Hello,

We rent out small robot cells for seasonal and short runs. The hirers change parts often and crash the arm now and then, and each cell is overhauled between hires. We need a two-jaw parallel pneumatic gripper for them, about 2,000 a year, at no more than 120 euros each.

It must carry 2.9 kg and grip from outside or from inside. Both fingers move together, 6 mm each. At 0.5 MPa, measured 30 mm beyond the fingers, each finger should give 280 N closing and 306 N opening. Supply is filtered air without oil, 0.1 to 0.6 MPa. Duty is 60 cycles a minute, at -10 to 60 °C, in ordinary workshop dust. Our technicians must be able to change the piston's seal with hand tools.

Please stay under 600 g, 65 mm from the wrist face to the jaw face, and 95 mm across with the fingers open.

It has to fit what we own:
- Wrist plate: a pilot 52 mm in diameter and 2 mm high; four M6 bolts, 12 mm deep, on 52 by 34 mm, with the 52 along the finger travel. Some plates take M5 bolts from the gripper's front instead, in the same places. Two 4 mm pins, 3 mm high, stand 31 mm either side of the centre, square to the travel.
- Jaws: each straddles a finger 10 h9 wide, with a 4 H9 cross keyway 2 mm deep and an M5 thread 7 mm either side of it, 10 mm deep. Closed, the two keyways are 46 mm apart.
- Two slide-in magnetic switches, for grooves 5.2 mm wide at the mouth, 6.4 mm inside and 6 mm deep.
- M5 air fittings.

We take it that you have the usual machining, sheet metal and moulding, and buy in castings, forgings, extrusions, heat treatment and coatings.

Regards,
Equipment purchasing

The designer's answer:

**1. What the load cases are**

- Grip: 280 N closing and 306 N opening per finger at 0.5 MPa. At 0.6 MPa these become 336 and 367 N.
- Payload: 2.9 kg weighs 28 N, so the closing force is about ten times the weight.
- Overhang: 367 N acts 43 mm from the middle of the finger's guide, which makes 15.8 N·m.
- One jaw touching first: that finger takes the whole thrust, not half. With parts changed often, this happens daily, so it sizes the wedge and the rod.

**2. One piston along the axis**

Two pistons in a bore across the body, linked by racks and a pinion, would push the fingers directly. That bore must pass between the wrist's bolt holes, which stand 34 mm apart and are 5.1 mm wide. With 1.5 mm of wall on each side, 26 mm remains: 531 mm² × 0.5 MPa = 265 N before friction. That is short of 280 N, and it needs more pieces. One piston on the axis has the whole space inside the bolts, so I use that and turn its motion through a wedge.

**3. A 45 degree wedge and a 50 mm bore**

- At 60 degrees from the axis, a 50 mm bore gives 452 / tan 60° = 261 N closing before friction, which fails.
- At 30 degrees the piston travels about 4.5 mm further. The cylinder and the space under the cover both grow by that, so the height reaches about 64 of the 65 mm allowed. The gain would be a smaller bore, but the bolt pattern sets the body's diameter anyway.
- At 45 degrees, force and travel are one to one. The piston moves 6.26 mm for 6.05 mm of finger, the difference being the wedge's play.

With a 14 mm rod, the 50 mm bore gives 982 N out and 905 N back at 0.5 MPa, or 491 and 452 N per finger. With greased friction of 0.1 and 30 N of seal drag, I estimate 320 N opening and 300 N closing at the 30 mm overhang. That is about two thirds of the closing thrust. A 45 mm bore has 359 N per finger on the closing side, and two thirds of that is about 240 N: too little.

**4. The wedge must pull as well as push**

There is no spring, because a spring would take force from one of the two grips. The cam has a T-shaped rib on each slope, 11 mm wide and 3 mm thick on a 4 mm web. Each rib runs in an oblique T-recess in its finger. The rib's outer face pushes the finger out, and its inner face pulls on two lips.

The worst place is full opening, where about 19 mm² still bears on the lips. At 0.6 MPa with one jaw alone, the pull is 1,086 / cos 45° = 1,536 N, or 81 MPa. Bending at the rib's root is 768 N × 2.1 mm / 6.2 mm³ = 260 MPa. The core of case-hardened 16MnCr5 yields at about 600 MPa, so both pass as static loads. Fatigue at the rib's 0.76 mm root radius isn't shown and has to be worked out before release.

**5. Fingers that slide directly in the body**

Ball guides would lower friction, but they cost more, and a crash dents their tracks. Each finger is a T-section with an 18 by 9 mm flange, in a hard-anodised slot. Its flange runs on 10 mm toward the axis under the cover. At full opening, about 27 mm of the flange's top is still in the slot; without that nose it would be about 17 mm.

**6. The rod carries the piston**

The wedge's side load goes into one land 8.3 mm long, in the dividing wall and a boss on it that reaches back into the hollow piston. A solid piston would push the guide 5.5 mm forward. With one jaw alone, the mean pressure is 1,178 / (14 × 8.3) = 10 MPa.

Rod play of 0.06 mm can tilt the piston's rim by about 0.16 mm, and play on the rod's end adds 0.03 mm. The piston therefore has 0.2 mm of air all round, so that only its seal should touch the bore; the tolerances have still to be added up.

**7. Closing the rear inside the wrist's pilot**

The pilot recess runs on as the seat of the cap, which a retaining ring holds. The cap's load is 0.6 MPa × 2,128 mm² = 1,277 N, about 9 MPa on the ring groove. I use a size 51 ring in the 52 mm seat: its 54 mm groove leaves 1.06 mm to the M6 threads, where a size 52 ring leaves 0.56 mm. The ring starts 3 mm deep, clear of the pilot.

The bore's mouth is widened to 51.5 mm, because the seal measures 51.2 mm on its piston. It passes the ring groove and the rear air passage unsqueezed, and a 20 degree taper then leads it in.

**8. A body that the switches can see through**

The body is aluminium: a steel one would shield the piston's magnet and weigh about 0.85 kg instead of 0.29. It is 70 mm across, flush with the closed fingers. The switch grooves lie between the locating slot and the bolt holes. One 5.1 mm drilling serves each bolt place: M6 thread from the rear, M5 clearance from the front.

**Making, at 2,000 a year**

- Body: 6061-T6, sawn from an extrusion that already has the switch grooves, then turned, milled and hard anodised. A casting would need dearer tooling and the same machining, and common die-casting alloys anodise poorly.
- Fingers: 16MnCr5 flat bar, milled, carburised, ground on the guide faces, phosphated. The T-recess is milled to size before hardening, so it has 0.15 mm of play. Air pressure takes that up on one side.
- Cam: 16MnCr5, turned, ribs milled, carburised, shank and slopes ground, blackened.
- Piston and cap: 6061-T6, turned, drilled, tapped and hard anodised.
- Cover: stainless 304, laser cut and countersunk, with no press tool to pay off.

**Bought parts and air**

- M6 x 12 button-head bolt, two M3 countersunk screws, DIN 472 ring.
- Nitrile piston seal, rod seal and two O-rings; split rubber magnet.
- Two M5 ports on the side away from the switches. The rear one opens, the front one closes. The gripper has no cables of its own.

**Assembly**

1. Grease the sliding faces. Push the rod seal in from the rear until it snaps behind its ledge.
2. Slide in both fingers and leave them 8.7 mm short of closed.
3. Push the cam in from the front. The pocket turns it true, and its ribs land on the lips and draw the fingers in.
4. Fit the cover and its screws.
5. From the rear, fit the piston with its seal, magnet and O-ring, then the bolt, the cap and the ring.

For service, the ring, cap, bolt and piston come out at the rear. Ring pliers and a 4 mm hex key free them. The cap and the piston each have two blind M3 threads in the rear face, 3 mm deep, and two M3 x 30 screws draw out first the one, then the other. Without these threads they would have to be blown out, and even 0.1 MPa puts 213 N behind the loose cap, which can hit the technician. The fingers stay in place. The rod seal needs the cam out too.

**Check against the brief**

The model still lacks one change named below: the check valves with their hand release.

- Stroke of 6 mm each: met, 6.05 mm.
- 280 and 306 N: estimated at 300 and 320 N, to be tested. This needs the grease; dry, I expect both to fall short.
- 2.9 kg: at 0.5 MPa and a jaw friction of 0.1, the fingers hold 2 × 280 × 0.1 = 56 N, twice the weight at rest; to be tested with the grip force. At 0.1 MPa they hold only about 10 N, so the buyer has to be asked for the lowest pressure when carrying.
- 60 cycles a minute: at 60 mm/s a stroke takes about 0.1 of the 0.5 s available. Wear is to be tested.
- 0.1 to 0.6 MPa: at 0.1 MPa the closing thrust is 181 N against about 30 N of seal drag. To be tested, together with the check valves named below, which must still open at 0.1 MPa. As the air brings no oil, seals and bore run on their grease alone; its life is to be tested.
- -10 to 60 °C: to be tested, for seals and grease.
- Dust: to be tested. The finger slots have no wipers, so they need cleaning at each overhaul.
- Crashes: not shown. The buyer has to be asked for the arm's force in a crash, and the fingers, slot and M6 threads worked out for it.
- Mass: about 515 g without the check valves, which leaves 85 g for the two. To be weighed with them.
- Height: met, 55 mm. Across the open fingers: met, 84 mm over the flange corners.
- Wrist, jaws, switches and fittings: met in size. Whether the magnet trips the switches is to be tested.
- Piston seal changed with hand tools: met, with ring pliers, a 4 mm hex key and two M3 screws. Even 100 N of drag while drawing puts only 50 N on each thread, or about 4 MPa over its 14 mm².
- 120 euros: not costed. The single cylinder, the plain slides, the extruded grooves and the laser-cut cover serve it.

Weak spots:
- The grip is lost when the air fails, so holding the load then is missed. Before release, each port needs a pilot-operated check valve, with a hand release to empty the cylinder before the ring comes out. The valves' type, their place at the ports and their pilot lines have to be worked out; how long the valves hold the load has to be tested, and they add to mass and price.
- Only 0.94 mm of wall stands outside each M6 thread. Whether it bears the bolts' tightening and the wrist's loads has to be worked out before release. If not, a 72 mm body would double it for about 30 g.
- With one jaw alone, the wedge's force passes a few millimetres from the middle of the rod's land, so the land's edges see up to about four times the mean 10 MPa. This needs a wear test.

design.py (build123d, millimetres) builds the pieces and their assembly, and ends with product, the parts list, where each made piece names the folder of its shop programs. Its other words: bodies: what moves as one, the first standing still; joins: how the copies of a body hold; joints: a tree, each at 0 in the pose drawn; flexible: thin and springy; stops: copies that meet at the end of a range; couples: gears, screws, belts and cables; order: each copy with the way it comes from, and how far; show: about six seconds of the product at work; stands: false if it is held, hung or bolted down; mounted: what a wall, door or bench holds; in_place: wound, tied or threaded where it sits; yearly: how many are made in a year; spec: the ratings, loads, sizes and flows of such a product; aside: pushed off its place meanwhile; drives: what moves each axis; tools: tool points with their payload.

FILE: design.py
"""Two-jaw parallel pneumatic gripper, 50 mm bore: a piston pushes a wedge cam, which slides two fingers.

Pieces are drawn in the gripper's frame: Z from the rear face to the fingers, X along their travel, Y toward the switch grooves.
"""
from math import atan2, cos, degrees, pi, radians, sin, tan

from build123d import *


edge = 0.3  # usual lead-in and edge break
coat_room = 0.05  # added to slots, H9 holes and the piston's room, for the anodic coat and the cutter's scatter
drill_point = 140

# Body
body_d, body_l = 70, 52
rim_w, rim_l = 3.5, 2  # front chamfer
switch_angles = (-32, 32)  # grooves for slide-in solid-state switches, from Y
switch_depth, switch_w, switch_mouth, switch_lip = 6, 6.4, 5.2, 2
switch_floor_r, switch_lip_r = 0.4, 0.25
mount_x, mount_y = 52, 34
mount_hole, mount_seat_w, mount_seat_depth, mount_seat_chamfer = 5.1, 9.5, 12, 0.5  # for ISO 4762 M5 bolts from the front
mount_sink_d, mount_sink_angle = 5.7, 118
mount_thread, mount_thread_depth = 6, 13.5  # M6 from the rear, for bolts 12 deep
dowel_d, dowel_depth, dowel_r, dowel_slot_l = 4, 4, 31, 6  # H9 hole and slot for ISO 2338 pins

# Cylinder
bore_d, bore_end = 50, 31
recess_d = 52  # H9 centring recess for a pilot 2 long; it runs on as the cap's seat
ring_groove_d, ring_groove_w = 54, 2.15  # DIN 472 groove of size 51, which leaves 1 of wall to threads and slot
ring_z = 3  # DIN 472's edge margin of three groove depths
gasket_lead, gasket_lead_l = 0.4, 0.7  # 30 degree lead-ins for the cap gasket, at the recess and after the ring groove
shoulder_z = 8.8  # a cone that stops the cap
mouth_room, mouth_end = 0.3, 11  # over the piston seal as stretched on its piston, until past the rear air passage
lead_angle = 20  # of the taper that then squeezes the seal into the bore
rod_d, rod_play = 14, 0.06
guide_d = 23  # a boss on the dividing wall; its land of 8 takes the wedge's side load when one jaw grips first
rod_groove_d, rod_groove_w = 18, 3.15  # half open toward the piston, so that the rod seal is pushed straight in
ledge_d, ledge_l, ledge_lead, ledge_lead_l = 17, 1.5, 0.7, 1.2  # the seal snaps behind this ledge, over a 30 degree lead-in
ports = ((20, 9), (-20, 29))  # angle from -Y and place along Z: opening, closing
port_thread, port_thread_depth, port_core, port_depth = 5, 5.5, 4.2, 7  # M5 x 0.8 air ports
port_face_d, port_face_depth = 10.5, 0.6
vent_d, vent_offset = 1.5, 1  # set forward to pass the cap and the piston's rim

# Fingers and their slot
stroke = 6  # of each finger
finger_x, finger_l, finger_z, finger_h = 11, 24, 37.5, 17.5  # closed
neck_w, flange_w, flange_t = 10, 18, 9  # neck h9
flange_gap = 0.25
guide_play = 0.03
slot_relief = 0.5
pad_edge = 0.2  # small edge break
key_w, key_depth = 4, 2  # H9 keyway for the jaw's tenon
key_room = 0.02  # keeps it within H9 under the phosphate
jaw_thread, jaw_pitch = 5, 14  # M5
jaw_thread_depth, jaw_core, jaw_core_depth = 11.2, 4.2, 12.5  # for screws 10 deep
nose_l, nose_chamfer = 10, 0.5  # the flange runs on under the cover
step_l, step_h, step_lead = 5.5, 12.8, 1  # and so does the neck, short enough for a rib to drop past it onto the lips

# Cam
wedge_angle = 45  # from the axis
head_d, head_h, head_z, head_top = 28, 6.7, 37.3, 20
rib_w, rib_t, web_w, groove_w, root_r = 11, 3, 4, 3.5, 0.76
rib_lead = 0.5  # lead-in at the foot of each rib and at the mouth of the pocket
rib_gap = 0.3  # to each side, in the hook and in the pocket
lip_t, lip_gap, wedge_play = 3, 5.8, 0.15  # the finger's hook, milled to size before hardening
pocket_l, pocket_r, pocket_d = 33, 4.5, 15  # its flanks clock the cam before the ribs reach the fingers
shank_lead_l, shank_lead = 1.2, 0.4  # opens the rod seal
relief_d, relief_w = 13.4, 0.9  # run-out for the grinding wheel
bolt_d, bolt_l, bolt_head_d, bolt_head_h, bolt_key = 6, 12, 10.5, 3.3, 4  # ISO 7380 M6
bolt_rim, bolt_crown_d, bolt_key_depth = 0.5, 5, 2.1
bolt_thread_depth, bolt_core, bolt_core_depth = 10, 5, 12.5

# Piston
piston_l, piston_play = 12, 0.4  # the rod carries it, and only its seal touches the bore
hub_l, hollow_d = 6.5, 24  # it is hollow over the rod guide, whose end is its stop
seal_groove_d, seal_groove_w, seal_groove_z = 41, 3, 2.2
magnet_groove_d, magnet_groove_w, magnet_groove_z = 43, 4.15, 6.5
bolt_hole, spigot_depth = 6.6, 2.5
gasket_seat_d, gasket_depth = 10.2, 1.15

# Cap
cap_l, cap_rim_l, cap_boss_d, cap_play = 6, 4, 26, 0.1
cap_groove_w, cap_groove_z = 2, 1
cap_pocket_d, cap_pocket_depth = 11.5, 3.6  # for the head of the piston bolt
pull_thread, pull_thread_depth, pull_core, pull_core_depth = 3, 3, 2.5, 4.5  # blind M3, for screws that draw out cap and piston
cap_pull_r, piston_pull_r = 9.5, 16  # in the cap's boss, and between the piston's hollow and its seal groove

# Cover
cover_seat_d, cover_seat_depth = 43.5, 1.3
cover_t = 1.21
cover_gap = 0.25
notch_gap = 0.6  # a closing finger stops short of the laser-cut notch
screw_circle, screw_angle = 34, 135
screw_d, screw_head_d, screw_land, screw_sink_d = 3, 5.5, 0.15, 5.8  # ISO 7046 M3
cross_l, cross_w, cross_core, cross_depth, cross_angle = 3.2, 0.9, 1.9, 1.7, 45
screw_l, screw_hole, screw_thread_depth, screw_core, screw_core_depth = 6, 4.2, 6, 2.5, 7.5

# Seals, magnet and ring
cord, cap_gasket_d, piston_gasket_d = 1.5, 49.5, 7  # O-rings
piston_seal_w, piston_seal_crush, piston_seal_waist = 2.55, 0.3, 0.4
rod_seal_w, rod_seal_crush, rod_seal_heel, rod_seal_lip = 2.8, 0.3, 1.3, 0.7
magnet_t, magnet_w, magnet_gap = 3, 4, 0.5
ring_t, ring_back, ring_offset, ring_lug, ring_hole, ring_gap_angle = 2, 4.7, 1.2, 6.5, 2.5, 44  # DIN 472

# Places that follow from the sizes
lost_motion = wedge_play / cos(radians(wedge_angle))  # the ribs cross their play before the fingers follow
finger_travel = stroke + coat_room
piston_stroke = round((finger_travel + lost_motion) / tan(radians(wedge_angle)), 2)
cap_z = ring_z + ring_t
piston_z = cap_z + cap_l
guide_z = piston_z + hub_l + piston_stroke
rod_groove_z = guide_z + ledge_l
cam_z = piston_z + hub_l - spigot_depth
piston_seal_h = (bore_d - seal_groove_d) / 2 + 2 * piston_seal_crush
mouth_d = seal_groove_d + 2 * piston_seal_h + mouth_room
lead_end = mouth_end + (mouth_d - bore_d) / 2 / tan(radians(lead_angle))
shank_d, shank_l = rod_d - rod_play, head_z - cam_z
seat_d, dowel_hole, keyway_w = recess_d + coat_room, dowel_d + coat_room, key_w + key_room
shoulder_end = shoulder_z + (seat_d - mouth_d) / 2
hook_w, hook_t = rib_w + 2 * rib_gap, rib_t + wedge_play
cap_groove_d = recess_d - 2 * gasket_depth
slot_floor = finger_z - slot_relief
cover_z = body_l - cover_seat_depth
mount_places = [(sx * mount_x / 2, sy * mount_y / 2) for sx, sy in ((1, 1), (-1, 1), (-1, -1), (1, -1))]
screw_places = [(s * screw_circle / 2 * cos(radians(screw_angle)), s * screw_circle / 2 * sin(radians(screw_angle))) for s in (1, -1)]
jaw_holes = [finger_l / 2 + s * jaw_pitch / 2 for s in (-1, 1)]
UP = (Align.CENTER, Align.CENTER, Align.MIN)
DOWN = (Align.CENTER, Align.CENTER, Align.MAX)


def wedge_plane(x, z):
    """A rib's outer face through (x, z): its X runs down the slope, its Z points out of the cam."""
    a = radians(wedge_angle)
    return Plane((x, 0, z), x_dir=(sin(a), 0, -cos(a)), z_dir=(cos(a), 0, sin(a)))


def port_plane(angle, z):
    """A port's spot face: its Z points out of the body, its Y toward the fingers."""
    a, r = radians(angle), body_d / 2 - port_face_depth
    return Plane((r * sin(a), -r * cos(a), z), x_dir=(cos(a), sin(a), 0), z_dir=(sin(a), -cos(a), 0))


cam_wedge = wedge_plane(head_top / 2, shank_l + head_h)
finger_wedge = wedge_plane(head_top / 2 - finger_x, head_z + head_h - finger_z)


def half_section(points):
    """A closed profile of (radius, z), to revolve about Z."""
    with BuildSketch(Plane.XZ) as section:
        with BuildLine():
            Polyline(*points, close=True)
        make_face()
    return section.sketch


def tapped_hole(thread, depth, core, core_depth, mouth=None, pointed=True):
    """The room of a countersunk tapped hole that enters at z = 0 and runs to -Z."""
    mouth = mouth or thread + 2 * edge
    tip = core / 2 / tan(radians(drill_point / 2)) if pointed else 0
    with BuildPart() as hole:
        revolve(half_section([(0, 0), (mouth / 2, 0), (thread / 2, (thread - mouth) / 2), (thread / 2, -depth),
                              (core / 2, -depth), (core / 2, -core_depth), (0, -core_depth - tip)]), Axis.Z)
    return hole.part


def body_section():
    """The extruded section, with both switch grooves."""
    floor, lip = body_d / 2 - switch_depth, body_d / 2 - switch_lip
    with BuildSketch() as groove:
        with Locations((0, floor)):
            Rectangle(switch_w, lip - floor, align=(Align.CENTER, Align.MIN))
            Rectangle(switch_mouth, 2 * switch_depth, align=(Align.CENTER, Align.MIN))
        fillet(groove.vertices().group_by(Axis.Y)[1], switch_lip_r)
        fillet(groove.vertices().group_by(Axis.Y)[0], switch_floor_r)
    with BuildSketch() as section:
        Circle(body_d / 2)
        for angle in switch_angles:
            add(groove.sketch, rotation=angle, mode=Mode.SUBTRACT)
    return section.sketch


def make_body():
    r, seat, bore, rod, guide, ledge = body_d / 2, seat_d / 2, bore_d / 2, rod_d / 2, guide_d / 2, ledge_d / 2
    ring_end, rod_groove_end = ring_z + ring_groove_w, rod_groove_z + rod_groove_w
    screw_tool = tapped_hole(screw_d, screw_thread_depth, screw_core, screw_core_depth, mouth=screw_hole)
    mount_tool = tapped_hole(mount_thread, mount_thread_depth, mount_hole, body_l, pointed=False)
    port_tool = tapped_hole(port_thread, port_thread_depth, port_core, port_depth, pointed=False)
    with BuildPart() as body:
        extrude(body_section(), body_l)
        # Front and rear chamfers
        revolve(half_section([(r - rim_w, body_l), (r + rim_w, body_l - 2 * rim_l), (r + rim_w, body_l)]), Axis.Z, mode=Mode.SUBTRACT)
        revolve(half_section([(r - edge, 0), (r + edge, 0), (r + edge, 2 * edge)]), Axis.Z, mode=Mode.SUBTRACT)
        # Recess, ring groove, cap seat, mouth and cylinder bore
        revolve(half_section([
            (0, 0), (seat + gasket_lead, 0), (seat, gasket_lead_l), (seat, ring_z), (ring_groove_d / 2, ring_z), (ring_groove_d / 2, ring_end),
            (seat + gasket_lead, ring_end), (seat, ring_end + gasket_lead_l), (seat, shoulder_z),
            (mouth_d / 2, shoulder_end), (mouth_d / 2, mouth_end), (bore, lead_end), (bore, bore_end), (0, bore_end)]), Axis.Z, mode=Mode.SUBTRACT)
        # Rod guide, with the seal's ledge and groove ahead of one long land
        with Locations((0, 0, guide_z)):
            Cylinder(guide, bore_end - guide_z, align=UP)
        revolve(half_section([
            (0, guide_z), (ledge + ledge_lead, guide_z), (ledge, guide_z + ledge_lead_l), (ledge, rod_groove_z), (rod_groove_d / 2, rod_groove_z),
            (rod_groove_d / 2, rod_groove_end), (rod, rod_groove_end), (rod, slot_floor - edge), (rod + edge, slot_floor), (0, slot_floor)]),
            Axis.Z, mode=Mode.SUBTRACT)
        # Cover seat
        revolve(half_section([(0, cover_z), (cover_seat_d / 2, cover_z), (cover_seat_d / 2, body_l - edge),
                              (cover_seat_d / 2 + edge, body_l), (0, body_l)]), Axis.Z, mode=Mode.SUBTRACT)
        # T-slot and cam pocket
        with BuildSketch(Plane.YZ) as slot:
            with Locations((0, finger_z + flange_t / 2)):
                Rectangle(flange_w + 2 * flange_gap, flange_t + coat_room)
            with Locations((0, slot_floor)):
                Rectangle(neck_w + coat_room, finger_h, align=(Align.CENTER, Align.MIN))
            chamfer(slot.vertices().group_by(Axis.Y)[-2].sort_by(Axis.X)[1:3], edge)
        extrude(amount=body_d, both=True, mode=Mode.SUBTRACT)
        with BuildSketch(Plane.XY.offset(slot_floor)):
            RectangleRounded(pocket_l, hook_w, pocket_r)
            Circle(pocket_d / 2)
        extrude(amount=finger_h, mode=Mode.SUBTRACT)
        with BuildSketch(Plane.XY.offset(cover_z)):
            SlotCenterToCenter(pocket_l - 2 * pocket_r, hook_w + 2 * rib_lead)
        extrude(amount=-hook_w / 4, taper=45, mode=Mode.SUBTRACT)
        # Bolt seats, open to the outside
        with BuildSketch(Plane.XY.offset(body_l)):
            for x, y in mount_places:
                with Locations(Location((x, y), degrees(atan2(y, x)))):
                    Circle(mount_seat_w / 2)
                    Rectangle(mount_seat_w, mount_seat_w, align=(Align.MIN, Align.CENTER))
        extrude(amount=-mount_seat_depth, mode=Mode.SUBTRACT)
        with Locations(*[(x, y, body_l) for x, y in mount_places]):
            Cone(mount_seat_w / 2 - edge, mount_seat_w / 2 + mount_seat_chamfer, mount_seat_chamfer + edge, align=DOWN, mode=Mode.SUBTRACT)
        with Locations(*[(x, y, body_l - mount_seat_depth) for x, y in mount_places]):
            Cone(0, mount_sink_d / 2, mount_sink_d / 2 / tan(radians(mount_sink_angle / 2)), align=DOWN, mode=Mode.SUBTRACT)
        # Mounting threads, dowel hole and locating slot in the rear face
        with Locations(*[Location((x, y, 0), (180, 0, 0)) for x, y in mount_places]):
            add(mount_tool, mode=Mode.SUBTRACT)
        with BuildSketch():
            with Locations((0, -dowel_r)):
                Circle(dowel_hole / 2)
            with Locations((0, dowel_r)):
                SlotOverall(dowel_slot_l, dowel_hole, rotation=90)
        extrude(amount=dowel_depth, mode=Mode.SUBTRACT)
        chamfer(body.edges(Select.LAST).group_by(Axis.Z)[0], edge)
        # Cover threads
        with Locations(*[(x, y, cover_z) for x, y in screw_places]):
            add(screw_tool, mode=Mode.SUBTRACT)
        # Air ports
        for angle, z in ports:
            with Locations(port_plane(angle, z)):
                Cylinder(port_face_d / 2, 2 * port_face_depth, align=UP, mode=Mode.SUBTRACT)
                add(port_tool, mode=Mode.SUBTRACT)
                with Locations((0, vent_offset)):
                    Cylinder(vent_d / 2, r - bore, align=DOWN, mode=Mode.SUBTRACT)
    return body.part


def make_finger():
    """Origin: under the inner end of the neck."""
    neck, flange = neck_w - guide_play, flange_t - guide_play
    pull_face = finger_wedge.offset(-rib_t)  # closed, the rib lies against the lips
    jaw_tool = tapped_hole(jaw_thread, jaw_thread_depth, jaw_core, jaw_core_depth)
    with BuildPart() as finger:
        # Flange, with a lead-in at its nose
        with Locations((-nose_l, 0, flange_t / 2)):
            Box(nose_l + finger_l, flange_w, flange, align=(Align.MIN, Align.CENTER, Align.CENTER))
        chamfer(finger.edges().filter_by(Axis.X), edge)
        with BuildSketch():
            with Locations((-nose_l, flange_w / 2), (-nose_l, -flange_w / 2)):
                RegularPolygon(nose_chamfer, 4)
        extrude(amount=flange_t, mode=Mode.SUBTRACT)
        # Neck, stepped down under the cover, with a lead-in for the rib, and keyway
        with Locations((0, 0, flange_t / 2)):
            Box(finger_l, neck, finger_h - flange_t / 2, align=(Align.MIN, Align.CENTER, Align.MIN))
            Box(step_l, neck, step_h - flange_t / 2, align=(Align.MAX, Align.CENTER, Align.MIN))
        chamfer(finger.edges().filter_by(Axis.Z).filter_by_position(Axis.X, -step_l - edge, edge - step_l), nose_chamfer)
        with BuildSketch(Plane.XZ):
            with Locations((-step_l, step_h)):
                RegularPolygon(step_lead, 4)
        extrude(amount=neck_w, both=True, mode=Mode.SUBTRACT)
        with Locations((finger_l / 2, 0, finger_h)):
            Box(keyway_w, flange_w, key_depth, align=DOWN, mode=Mode.SUBTRACT)
        chamfer(finger.edges().group_by(Axis.Z)[-1], pad_edge)
        # Jaw threads
        with Locations(*[(x, 0, finger_h) for x in jaw_holes]):
            add(jaw_tool, mode=Mode.SUBTRACT)
        # Oblique T-recess for the cam's rib
        split(bisect_by=pull_face.offset(-lip_t), keep=Keep.TOP)
        with BuildSketch(Plane(pull_face.origin, x_dir=pull_face.y_dir, z_dir=pull_face.x_dir)):
            Rectangle(hook_w, hook_t, align=(Align.CENTER, Align.MIN))
            Rectangle(lip_gap, 2 * lip_t, align=(Align.CENTER, Align.MAX))
        extrude(amount=finger_l, both=True, mode=Mode.SUBTRACT)
    return finger.part


def make_cam():
    """Origin: the end of the shank."""
    shank = shank_d / 2
    bolt_tool = tapped_hole(bolt_d, bolt_thread_depth, bolt_core, bolt_core_depth)
    with BuildPart() as cam:
        # Head: a chamfered disc with two flats and two slopes
        with Locations((0, 0, shank_l)):
            Cylinder(head_d / 2, head_h, align=UP)
            chamfer(cam.edges().group_by(Axis.Z)[0], rib_lead)
            Box(2 * head_d, rib_w, head_h, align=UP, mode=Mode.INTERSECT)
        for slope in (cam_wedge, Plane(Rot(0, 0, 180) * cam_wedge.location)):
            split(bisect_by=slope, keep=Keep.BOTTOM)
            # A chamfered groove in each flat leaves the rib on its web
            with BuildSketch(Plane(slope.offset(-rib_t - groove_w / 2).origin, x_dir=slope.y_dir, z_dir=slope.x_dir)):
                with GridLocations(web_w + rib_w / 2, 0, 2, 1):
                    RectangleRounded(rib_w / 2, groove_w, root_r)
                with GridLocations(rib_w, 0, 2, 1):
                    RegularPolygon(groove_w / 2 + edge, 4)
            extrude(amount=head_d / 2, both=True, mode=Mode.SUBTRACT)
        # Shank, which is the piston rod
        revolve(half_section([(0, 0), (shank - shank_lead, 0), (shank, shank_lead_l), (shank, shank_l - relief_w),
                              (relief_d / 2, shank_l - relief_w), (relief_d / 2, shank_l), (0, shank_l)]), Axis.Z)
        with Locations(Rot(180, 0, 0)):
            add(bolt_tool, mode=Mode.SUBTRACT)
    return cam.part


def make_piston():
    """Origin: the rear face."""
    r, hollow, rod = (bore_d - piston_play) / 2, hollow_d / 2, rod_d / 2
    spigot_z = hub_l - spigot_depth
    pull_tool = tapped_hole(pull_thread, pull_thread_depth, pull_core, pull_core_depth)
    with BuildPart() as piston:
        revolve(half_section([
            (bolt_hole / 2 + edge, 0), (r - edge, 0), (r, edge), (r, piston_l - edge), (r - edge, piston_l), (hollow + edge, piston_l),
            (hollow, piston_l - edge), (hollow, hub_l), (rod + edge, hub_l), (rod, hub_l - edge), (rod, spigot_z),
            (gasket_seat_d / 2, spigot_z), (gasket_seat_d / 2, spigot_z - gasket_depth), (bolt_hole / 2, spigot_z - gasket_depth),
            (bolt_hole / 2, edge)]), Axis.Z)
        # Grooves for seal and magnet
        for d, w, z in ((seal_groove_d, seal_groove_w, seal_groove_z), (magnet_groove_d, magnet_groove_w, magnet_groove_z)):
            with BuildSketch(Plane.XY.offset(z)):
                Circle(bore_d)
                Circle(d / 2, mode=Mode.SUBTRACT)
            extrude(amount=w, mode=Mode.SUBTRACT)
        # Threads to draw it out by
        with Locations(*[Location((x, 0, 0), (180, 0, 0)) for x in (-piston_pull_r, piston_pull_r)]):
            add(pull_tool, mode=Mode.SUBTRACT)
    return piston.part


def make_cap():
    """Origin: the rear face. The boss is the piston's stop."""
    r, boss, pocket = (recess_d - cap_play) / 2, cap_boss_d / 2, cap_pocket_d / 2
    pull_tool = tapped_hole(pull_thread, pull_thread_depth, pull_core, pull_core_depth)
    with BuildPart() as cap:
        revolve(half_section([(0, 0), (r - pad_edge, 0), (r, pad_edge), (r, cap_rim_l - edge), (r - edge, cap_rim_l), (boss, cap_rim_l),
                              (boss, cap_l - edge), (boss - edge, cap_l), (pocket, cap_l),
                              (pocket, cap_l - cap_pocket_depth), (0, cap_l - cap_pocket_depth)]), Axis.Z)
        with BuildSketch(Plane.XY.offset(cap_groove_z)):
            Circle(recess_d)
            Circle(cap_groove_d / 2, mode=Mode.SUBTRACT)
        extrude(amount=cap_groove_w, mode=Mode.SUBTRACT)
        # Threads to draw it out by
        with Locations(*[Location((x, 0, 0), (180, 0, 0)) for x in (-cap_pull_r, cap_pull_r)]):
            add(pull_tool, mode=Mode.SUBTRACT)
    return cap.part


def make_cover():
    with BuildPart() as cover:
        with BuildSketch():
            Circle(cover_seat_d / 2 - cover_gap)
            with PolarLocations(finger_x - notch_gap, 2):
                RectangleRounded(finger_l, neck_w + 2 * cover_gap, edge, align=(Align.MIN, Align.CENTER), mode=Mode.SUBTRACT)
        extrude(amount=cover_t)
        with Locations(*[(x, y, cover_t) for x, y in screw_places]):
            CounterSinkHole(screw_hole / 2, screw_sink_d / 2, counter_sink_angle=90)
    return cover.part


def make_cover_screw():
    """Origin: the top of the head."""
    head, shank = screw_head_d / 2, screw_d / 2
    with BuildPart() as screw:
        revolve(half_section([(0, 0), (head, 0), (head, -screw_land), (shank, shank - head - screw_land), (shank, edge - screw_l),
                              (shank - edge, -screw_l), (0, -screw_l)]), Axis.Z)
        for plane in (Plane.XZ, Plane.YZ):
            with BuildSketch(plane):
                Polygon((-cross_l / 2, 0), (-cross_w / 2, -cross_depth), (cross_w / 2, -cross_depth), (cross_l / 2, 0), align=None)
            extrude(amount=cross_w / 2, both=True, mode=Mode.SUBTRACT)
        Cone(cross_w / 3, cross_core / 2, cross_depth, align=DOWN, mode=Mode.SUBTRACT)
    return screw.part


def make_piston_bolt():
    """Origin: under the head."""
    with BuildPart() as bolt:
        with BuildSketch(Plane.XZ):
            with BuildLine():
                Polyline((bolt_crown_d / 2, bolt_head_h), (0, bolt_head_h), (0, 0), (bolt_head_d / 2, 0), (bolt_head_d / 2, bolt_rim))
                RadiusArc((bolt_crown_d / 2, bolt_head_h), (bolt_head_d / 2, bolt_rim), bolt_d)
            make_face()
        revolve(axis=Axis.Z)
        Cylinder(bolt_d / 2, bolt_l, align=DOWN)
        chamfer(bolt.edges().group_by(Axis.Z)[0], 2 * edge)
        with BuildSketch(Plane.XY.offset(bolt_head_h)):
            RegularPolygon(bolt_key / 2, 6, major_radius=False)
        extrude(amount=-bolt_key_depth, mode=Mode.SUBTRACT)
    return bolt.part


def make_retaining_ring():
    """As it sits in its groove."""
    r = ring_groove_d / 2
    lug = (ring_lug - (ring_groove_d - recess_d) / 2) / 2
    eyes = dict(radius=r - ring_lug + lug, count=2, start_angle=-ring_gap_angle / 2, angular_range=ring_gap_angle, endpoint=True)
    with BuildPart() as ring:
        with BuildSketch():
            Circle(r)
            with Locations((ring_offset, 0)):
                Circle(r - ring_back + ring_offset, mode=Mode.SUBTRACT)
            spread = body_d * tan(radians(ring_gap_angle / 2))
            Polygon((0, 0), (body_d, -spread), (body_d, spread), align=None, mode=Mode.SUBTRACT)
            with PolarLocations(**eyes):
                Circle(lug)
                Rectangle(ring_lug, 2 * lug, align=(Align.MIN, Align.CENTER))
                Circle(ring_hole / 2, mode=Mode.SUBTRACT)
            Circle(r, mode=Mode.INTERSECT)
        extrude(amount=ring_t)
    return ring.part


def make_magnet():
    """A split ring of ferrite-filled rubber; origin in its middle plane."""
    with BuildPart() as magnet:
        Cylinder(magnet_groove_d / 2 + magnet_t, magnet_w)
        Hole(magnet_groove_d / 2)
        Box(bore_d, magnet_gap, magnet_w, align=(Align.MIN, Align.CENTER, Align.CENTER), mode=Mode.SUBTRACT)
    return magnet.part


def make_piston_seal():
    """A waisted double-acting ring, at its free size; origin in its middle plane."""
    middle = (bore_d + seal_groove_d) / 4
    with BuildPart() as seal:
        with BuildSketch(Plane.XZ):
            with Locations((middle, 0)):
                SlotOverall(piston_seal_h, piston_seal_w)
                with GridLocations(0, 2 * (piston_seal_w - piston_seal_waist), 1, 2):
                    Circle(piston_seal_w / 2, mode=Mode.SUBTRACT)
        revolve(axis=Axis.Z)
    return seal.part


def make_rod_seal():
    """A U-cup at its free size; origin at its heel, lips toward -Z."""
    inner, outer = rod_d / 2, rod_groove_d / 2
    lip_in, lip_out, tip = inner - rod_seal_crush, outer + rod_seal_crush, -rod_seal_w
    with BuildPart() as seal:
        revolve(half_section([
            (inner, 0), (inner, -rod_seal_heel), (lip_in, tip + edge), (lip_in + edge, tip), (lip_in + rod_seal_lip, tip),
            ((inner + outer) / 2, -rod_seal_heel), (lip_out - rod_seal_lip, tip), (lip_out - edge, tip), (lip_out, tip + edge),
            (outer, -rod_seal_heel), (outer, 0)]), Axis.Z)
    return seal.part


def make_cap_gasket():
    with BuildPart() as gasket:
        Torus((cap_gasket_d + cord) / 2, cord / 2)
    return gasket.part


def make_piston_gasket():
    with BuildPart() as gasket:
        Torus((piston_gasket_d + cord) / 2, cord / 2)
    return gasket.part


lying = Pos(0, 0, body_d / 2) * Rot(90, 0, 0)


def along(z):
    return lying * Pos(0, 0, z)


def point(x, y, z):
    return [round(v, 3) for v in (lying * Pos(x, y, z)).position]


def in_port(angle, z):
    return point(*port_plane(angle, z).from_local_coords((0, 0, -port_thread_depth / 2)))


if __name__ == "__main__":
    finger, cover_screw = make_finger(), make_cover_screw()
    assembly = Compound(children=[
        lying * make_body(),  # Body-1
        along(finger_z) * Pos(finger_x, 0) * finger,  # Finger-1
        along(finger_z) * Rot(0, 0, 180) * Pos(finger_x, 0) * finger,  # Finger-2
        along(cam_z) * make_cam(),  # Cam-1
        along(piston_z) * make_piston(),  # Piston-1
        along(piston_z + seal_groove_z + seal_groove_w / 2) * make_piston_seal(),  # Piston seal-1
        along(piston_z + magnet_groove_z + magnet_groove_w / 2) * make_magnet(),  # Magnet-1
        along(cam_z - gasket_depth / 2) * make_piston_gasket(),  # Piston gasket-1
        along(piston_z) * Rot(180, 0, 0) * make_piston_bolt(),  # Piston bolt-1
        along(rod_groove_z + rod_groove_w) * make_rod_seal(),  # Rod seal-1
        along(cap_z) * make_cap(),  # Cap-1
        along(cap_z + cap_groove_z + cap_groove_w / 2) * make_cap_gasket(),  # Cap gasket-1
        along(ring_z) * make_retaining_ring(),  # Retaining ring-1
        along(cover_z) * make_cover(),  # Cover-1
        *[along(cover_z + cover_t) * Pos(x, y) * Rot(0, 0, cross_angle) * cover_screw for x, y in screw_places],  # Cover screw
    ])

front, rear, right, left = [0, -1, 0], [0, 1, 0], [1, 0, 0], [-1, 0, 0]
rated_bar, most_bar = 5, 6
piston_area, ring_area = pi * bore_d ** 2 / 4, pi * (bore_d ** 2 - rod_d ** 2) / 4  # opening, closing
opening_force, closing_force, grip_distance = 306, 280, 30  # each finger, at the rated pressure
payload_kg = 2.9
grip_z = finger_z + finger_h + grip_distance
parked = 8.7  # how far out the fingers wait for the cam; the lead-ins catch it from 7.1 to 9.2
landing = round(parked / tan(radians(wedge_angle)), 2)  # how far short of home the ribs land on the lips
# Wedges, slot, rod, bore and seals are greased for life. At its friction of 0.1, and with 30 N of seal drag,
# each finger gives 300 N closing and 320 N opening, at the rated pressure and distance
grease = "lithium soap grease NLGI 2 with MoS2, on mineral oil"


def thrust(area, bar):
    return round(area * bar / 10)


product = {
    "name": "Two-jaw parallel pneumatic gripper, 50 mm bore",
    "yearly": 2000,
    "pieces": {
        "Body": {"folder": "body", "material": "aluminium 6061-T6", "finish": "silver anodised aluminium"},
        "Finger": {"folder": "finger", "material": "case-hardening steel 16MnCr5", "finish": "#57514b phosphated steel"},
        "Cam": {"folder": "cam", "material": "case-hardening steel 16MnCr5", "finish": "blackened steel"},
        "Piston": {"folder": "piston", "material": "aluminium 6061-T6", "finish": "silver anodised aluminium"},
        "Cap": {"folder": "cap", "material": "aluminium 6061-T6", "finish": "silver anodised aluminium"},
        "Cover": {"folder": "cover", "material": "stainless steel 304", "finish": "stainless steel"},
        "Cover screw": {"bought": "countersunk cross-recessed screw ISO 7046 M3x6", "material": "steel", "finish": "zinc steel", "grams": 0.4,
                        "threads": [{"male": True, "d": screw_d, "pitch": 0.5, "from": [0, 0, (screw_d - screw_sink_d) / 2], "to": [0, 0, -screw_l]}]},
        "Piston bolt": {"bought": "ISO7380 M6x12", "material": "stainless steel 304", "finish": "stainless steel"},
        "Retaining ring": {"bought": "internal retaining ring (circlip) DIN 472 51 x 2", "material": "spring steel", "finish": "blackened steel", "grams": 8, "flexible": True},
        # The magnet's rubber is filled with ferrite
        "Magnet": {"bought": "rubber magnet, split ring 49 x 43 x 4", "material": "rubber", "finish": "dark grey rubber", "grams": 6},
        "Piston seal": {"bought": "pneumatic piston seal 50 x 41 x 2.55, NBR", "material": "rubber NBR", "finish": "black rubber", "grams": 1.9},
        "Rod seal": {"bought": "U-cup rod lip seal 14 x 18 x 2.8, NBR", "material": "rubber NBR", "finish": "black rubber", "grams": 0.3},
        "Cap gasket": {"bought": "ORING 49.5x1.5", "material": "rubber NBR"},
        "Piston gasket": {"bought": "ORING 7x1.5", "material": "rubber NBR"},
    },
    "bodies": {
        "body": ["Body-1"],
        "piston": ["Piston-1", "Cam-1", "Piston bolt-1", "Piston seal-1", "Piston gasket-1", "Magnet-1"],
        "right finger": ["Finger-1"],
        "left finger": ["Finger-2"],
    },
    "joins": [
        ["Retaining ring-1", "Body-1", "snap"],  # squeezed with pliers and let go in its groove
        # Tightened to 5 and 0.6 N m, with removable thread locker as the only adhesive
        ["Piston bolt-1", "Cam-1", "glue"], ["Cover screw-1", "Body-1", "glue"], ["Cover screw-2", "Body-1", "glue"],
    ],
    "joints": [
        {"name": "piston", "type": "slide", "on": "body", "moves": "piston", "at": point(0, 0, (rod_groove_z + rod_groove_w + slot_floor) / 2), "axis": front, "range": [0, piston_stroke]},
        {"name": "right finger", "type": "slide", "on": "body", "moves": "right finger", "at": point(finger_x + finger_l / 2, 0, finger_z + flange_t / 2), "axis": right, "range": [0, finger_travel]},
        {"name": "left finger", "type": "slide", "on": "body", "moves": "left finger", "at": point(-finger_x - finger_l / 2, 0, finger_z + flange_t / 2), "axis": left, "range": [0, finger_travel]},
    ],
    "stops": [
        {"joint": "piston", "at": 0, "between": ["Piston-1", "Cap-1"]},
        {"joint": "piston", "at": piston_stroke, "between": ["Piston-1", "Body-1"]},
    ],
    # The wedges are one to one after their lost motion, which the ratio spreads over the stroke
    "couples": [
        {"follows": "right finger", "drive": "piston", "ratio": finger_travel / piston_stroke, "between": ["Finger-1", "Cam-1"]},
        {"follows": "left finger", "drive": "piston", "ratio": finger_travel / piston_stroke, "between": ["Finger-2", "Cam-1"]},
    ],
    # Air is the only supply, 1 to 6 bar from the cell's 5/2 valve: the rear port opens, the front port closes. There are no cables.
    # The ratings are those of the closing stroke; the opening stroke gives 8% more
    "drives": [{"joint": "piston", "by": ["Body-1", "Piston-1"], "rated": thrust(ring_area, rated_bar), "peak": thrust(ring_area, most_bar), "speed": 60, "brake": False}],
    # The load hangs between the user's two jaws, on both fingers
    "tools": [{"on": "Finger-1", "at": point(0, 0, grip_z), "payload_kg": payload_kg}],
    "order": [
        {"put": ["Body-1"]},
        {"put": ["Rod seal-1"], "from": rear, "travel": 35, "grease": grease},  # heel first, until it snaps behind the ledge
        {"put": ["Finger-1"], "from": right, "travel": 40, "grease": grease},
        {"put": ["Finger-2"], "from": left, "travel": 40, "grease": grease},
        # One straight push: the rod enters its guide, the pocket clocks the head, and the ribs land on the lips of the parked fingers.
        # "aside" is where the rest then stands, seen from the cam; the same push goes on, and the ribs draw both fingers in
        {"put": ["Cam-1"], "from": front, "travel": 40, "grease": grease,
         "aside": {"Body-1": [0, landing, 0], "Rod seal-1": [0, landing, 0], "Finger-1": [parked, landing, 0], "Finger-2": [-parked, landing, 0]}},
        {"put": ["Cover-1"], "from": front, "travel": 15},  # it backs the cam while the piston is bolted on
        {"put": ["Cover screw-1", "Cover screw-2"], "from": front, "travel": 15},
        {"group": "piston", "steps": [
            {"put": ["Piston-1"]},
            {"put": ["Magnet-1"], "in_place": "opened"},
            {"put": ["Piston seal-1"], "from": rear, "travel": 10},  # stretched over the land
            {"put": ["Piston gasket-1"], "from": front, "travel": 10}]},
        {"put": ["@piston"], "from": rear, "travel": 35, "grease": grease},
        {"put": ["Piston bolt-1"], "from": rear, "travel": 40},
        {"group": "cap", "steps": [
            {"put": ["Cap-1"]},
            {"put": ["Cap gasket-1"], "from": rear, "travel": 10}]},  # stretched over the land
        {"put": ["@cap"], "from": rear, "travel": 20, "grease": grease},
        {"put": ["Retaining ring-1"], "from": rear, "travel": 15},
    ],
    "show": [
        {"move": {"piston": piston_stroke}, "seconds": 1.5},
        {"move": {"piston": 0}, "seconds": 1.5},
        {"move": {"piston": piston_stroke}, "seconds": 1},
        {"move": {"piston": 0}, "seconds": 1},
        {"move": {"piston": piston_stroke}, "seconds": 0.5},
        {"move": {"piston": 0}, "seconds": 0.5},
    ],
    "stands": False,
    "mounted": ["Body-1"],  # bolted to a robot's wrist by its rear face
    "spec": {
        "size": [body_d, finger_z + finger_h, body_d],
        "grams": 515,
        "lubricant": grease,
        # The M3 threads take the technician's screws, at service only
        "mates": [["Body-1", "M5"], ["Body-1", "M6"], ["Finger-1", "M5"], ["Finger-2", "M5"], ["Cap-1", "M3"], ["Piston-1", "M3"]],
        # Both fingers work at once, so each has half of the thrust
        "work": [{"drive": "piston", "by": "fluid", "out": side, "travel": stroke, "newtons": opening_force, "rated": thrust(piston_area, rated_bar) / 2}
                 for side in ("right finger", "left finger")],
        # At the highest pressure: an outside grip on one finger, an inside grip on the other, and the payload shared by both
        "loads": [{"in": "Body-1", "bar": most_bar},
                  {"on": "Finger-1", "newtons": closing_force * most_bar / rated_bar, "way": right, "at": point(finger_x, 0, grip_z)},
                  {"on": "Finger-2", "newtons": opening_force * most_bar / rated_bar, "way": right, "at": point(-finger_x - finger_l, 0, grip_z)},
                  *[{"on": copy, "newtons": round(payload_kg * 9.81 / 2), "way": [0, 0, -1], "at": point(0, 0, grip_z)} for copy in ("Finger-1", "Finger-2")]],
        # Each port ends in its own chamber, and the air leaves the way it came
        "flows": [
            {"of": "air", "bar": most_bar, "bore": vent_d, "in": in_port(*ports[0]), "out": point(0, -bore_d / 3, piston_z + 2), "open": {"piston": piston_stroke}},
            {"of": "air", "bar": most_bar, "bore": vent_d, "in": in_port(*ports[1]), "out": point(0, -bore_d / 3, bore_end - 3), "open": {"piston": 0}}],
    },
}
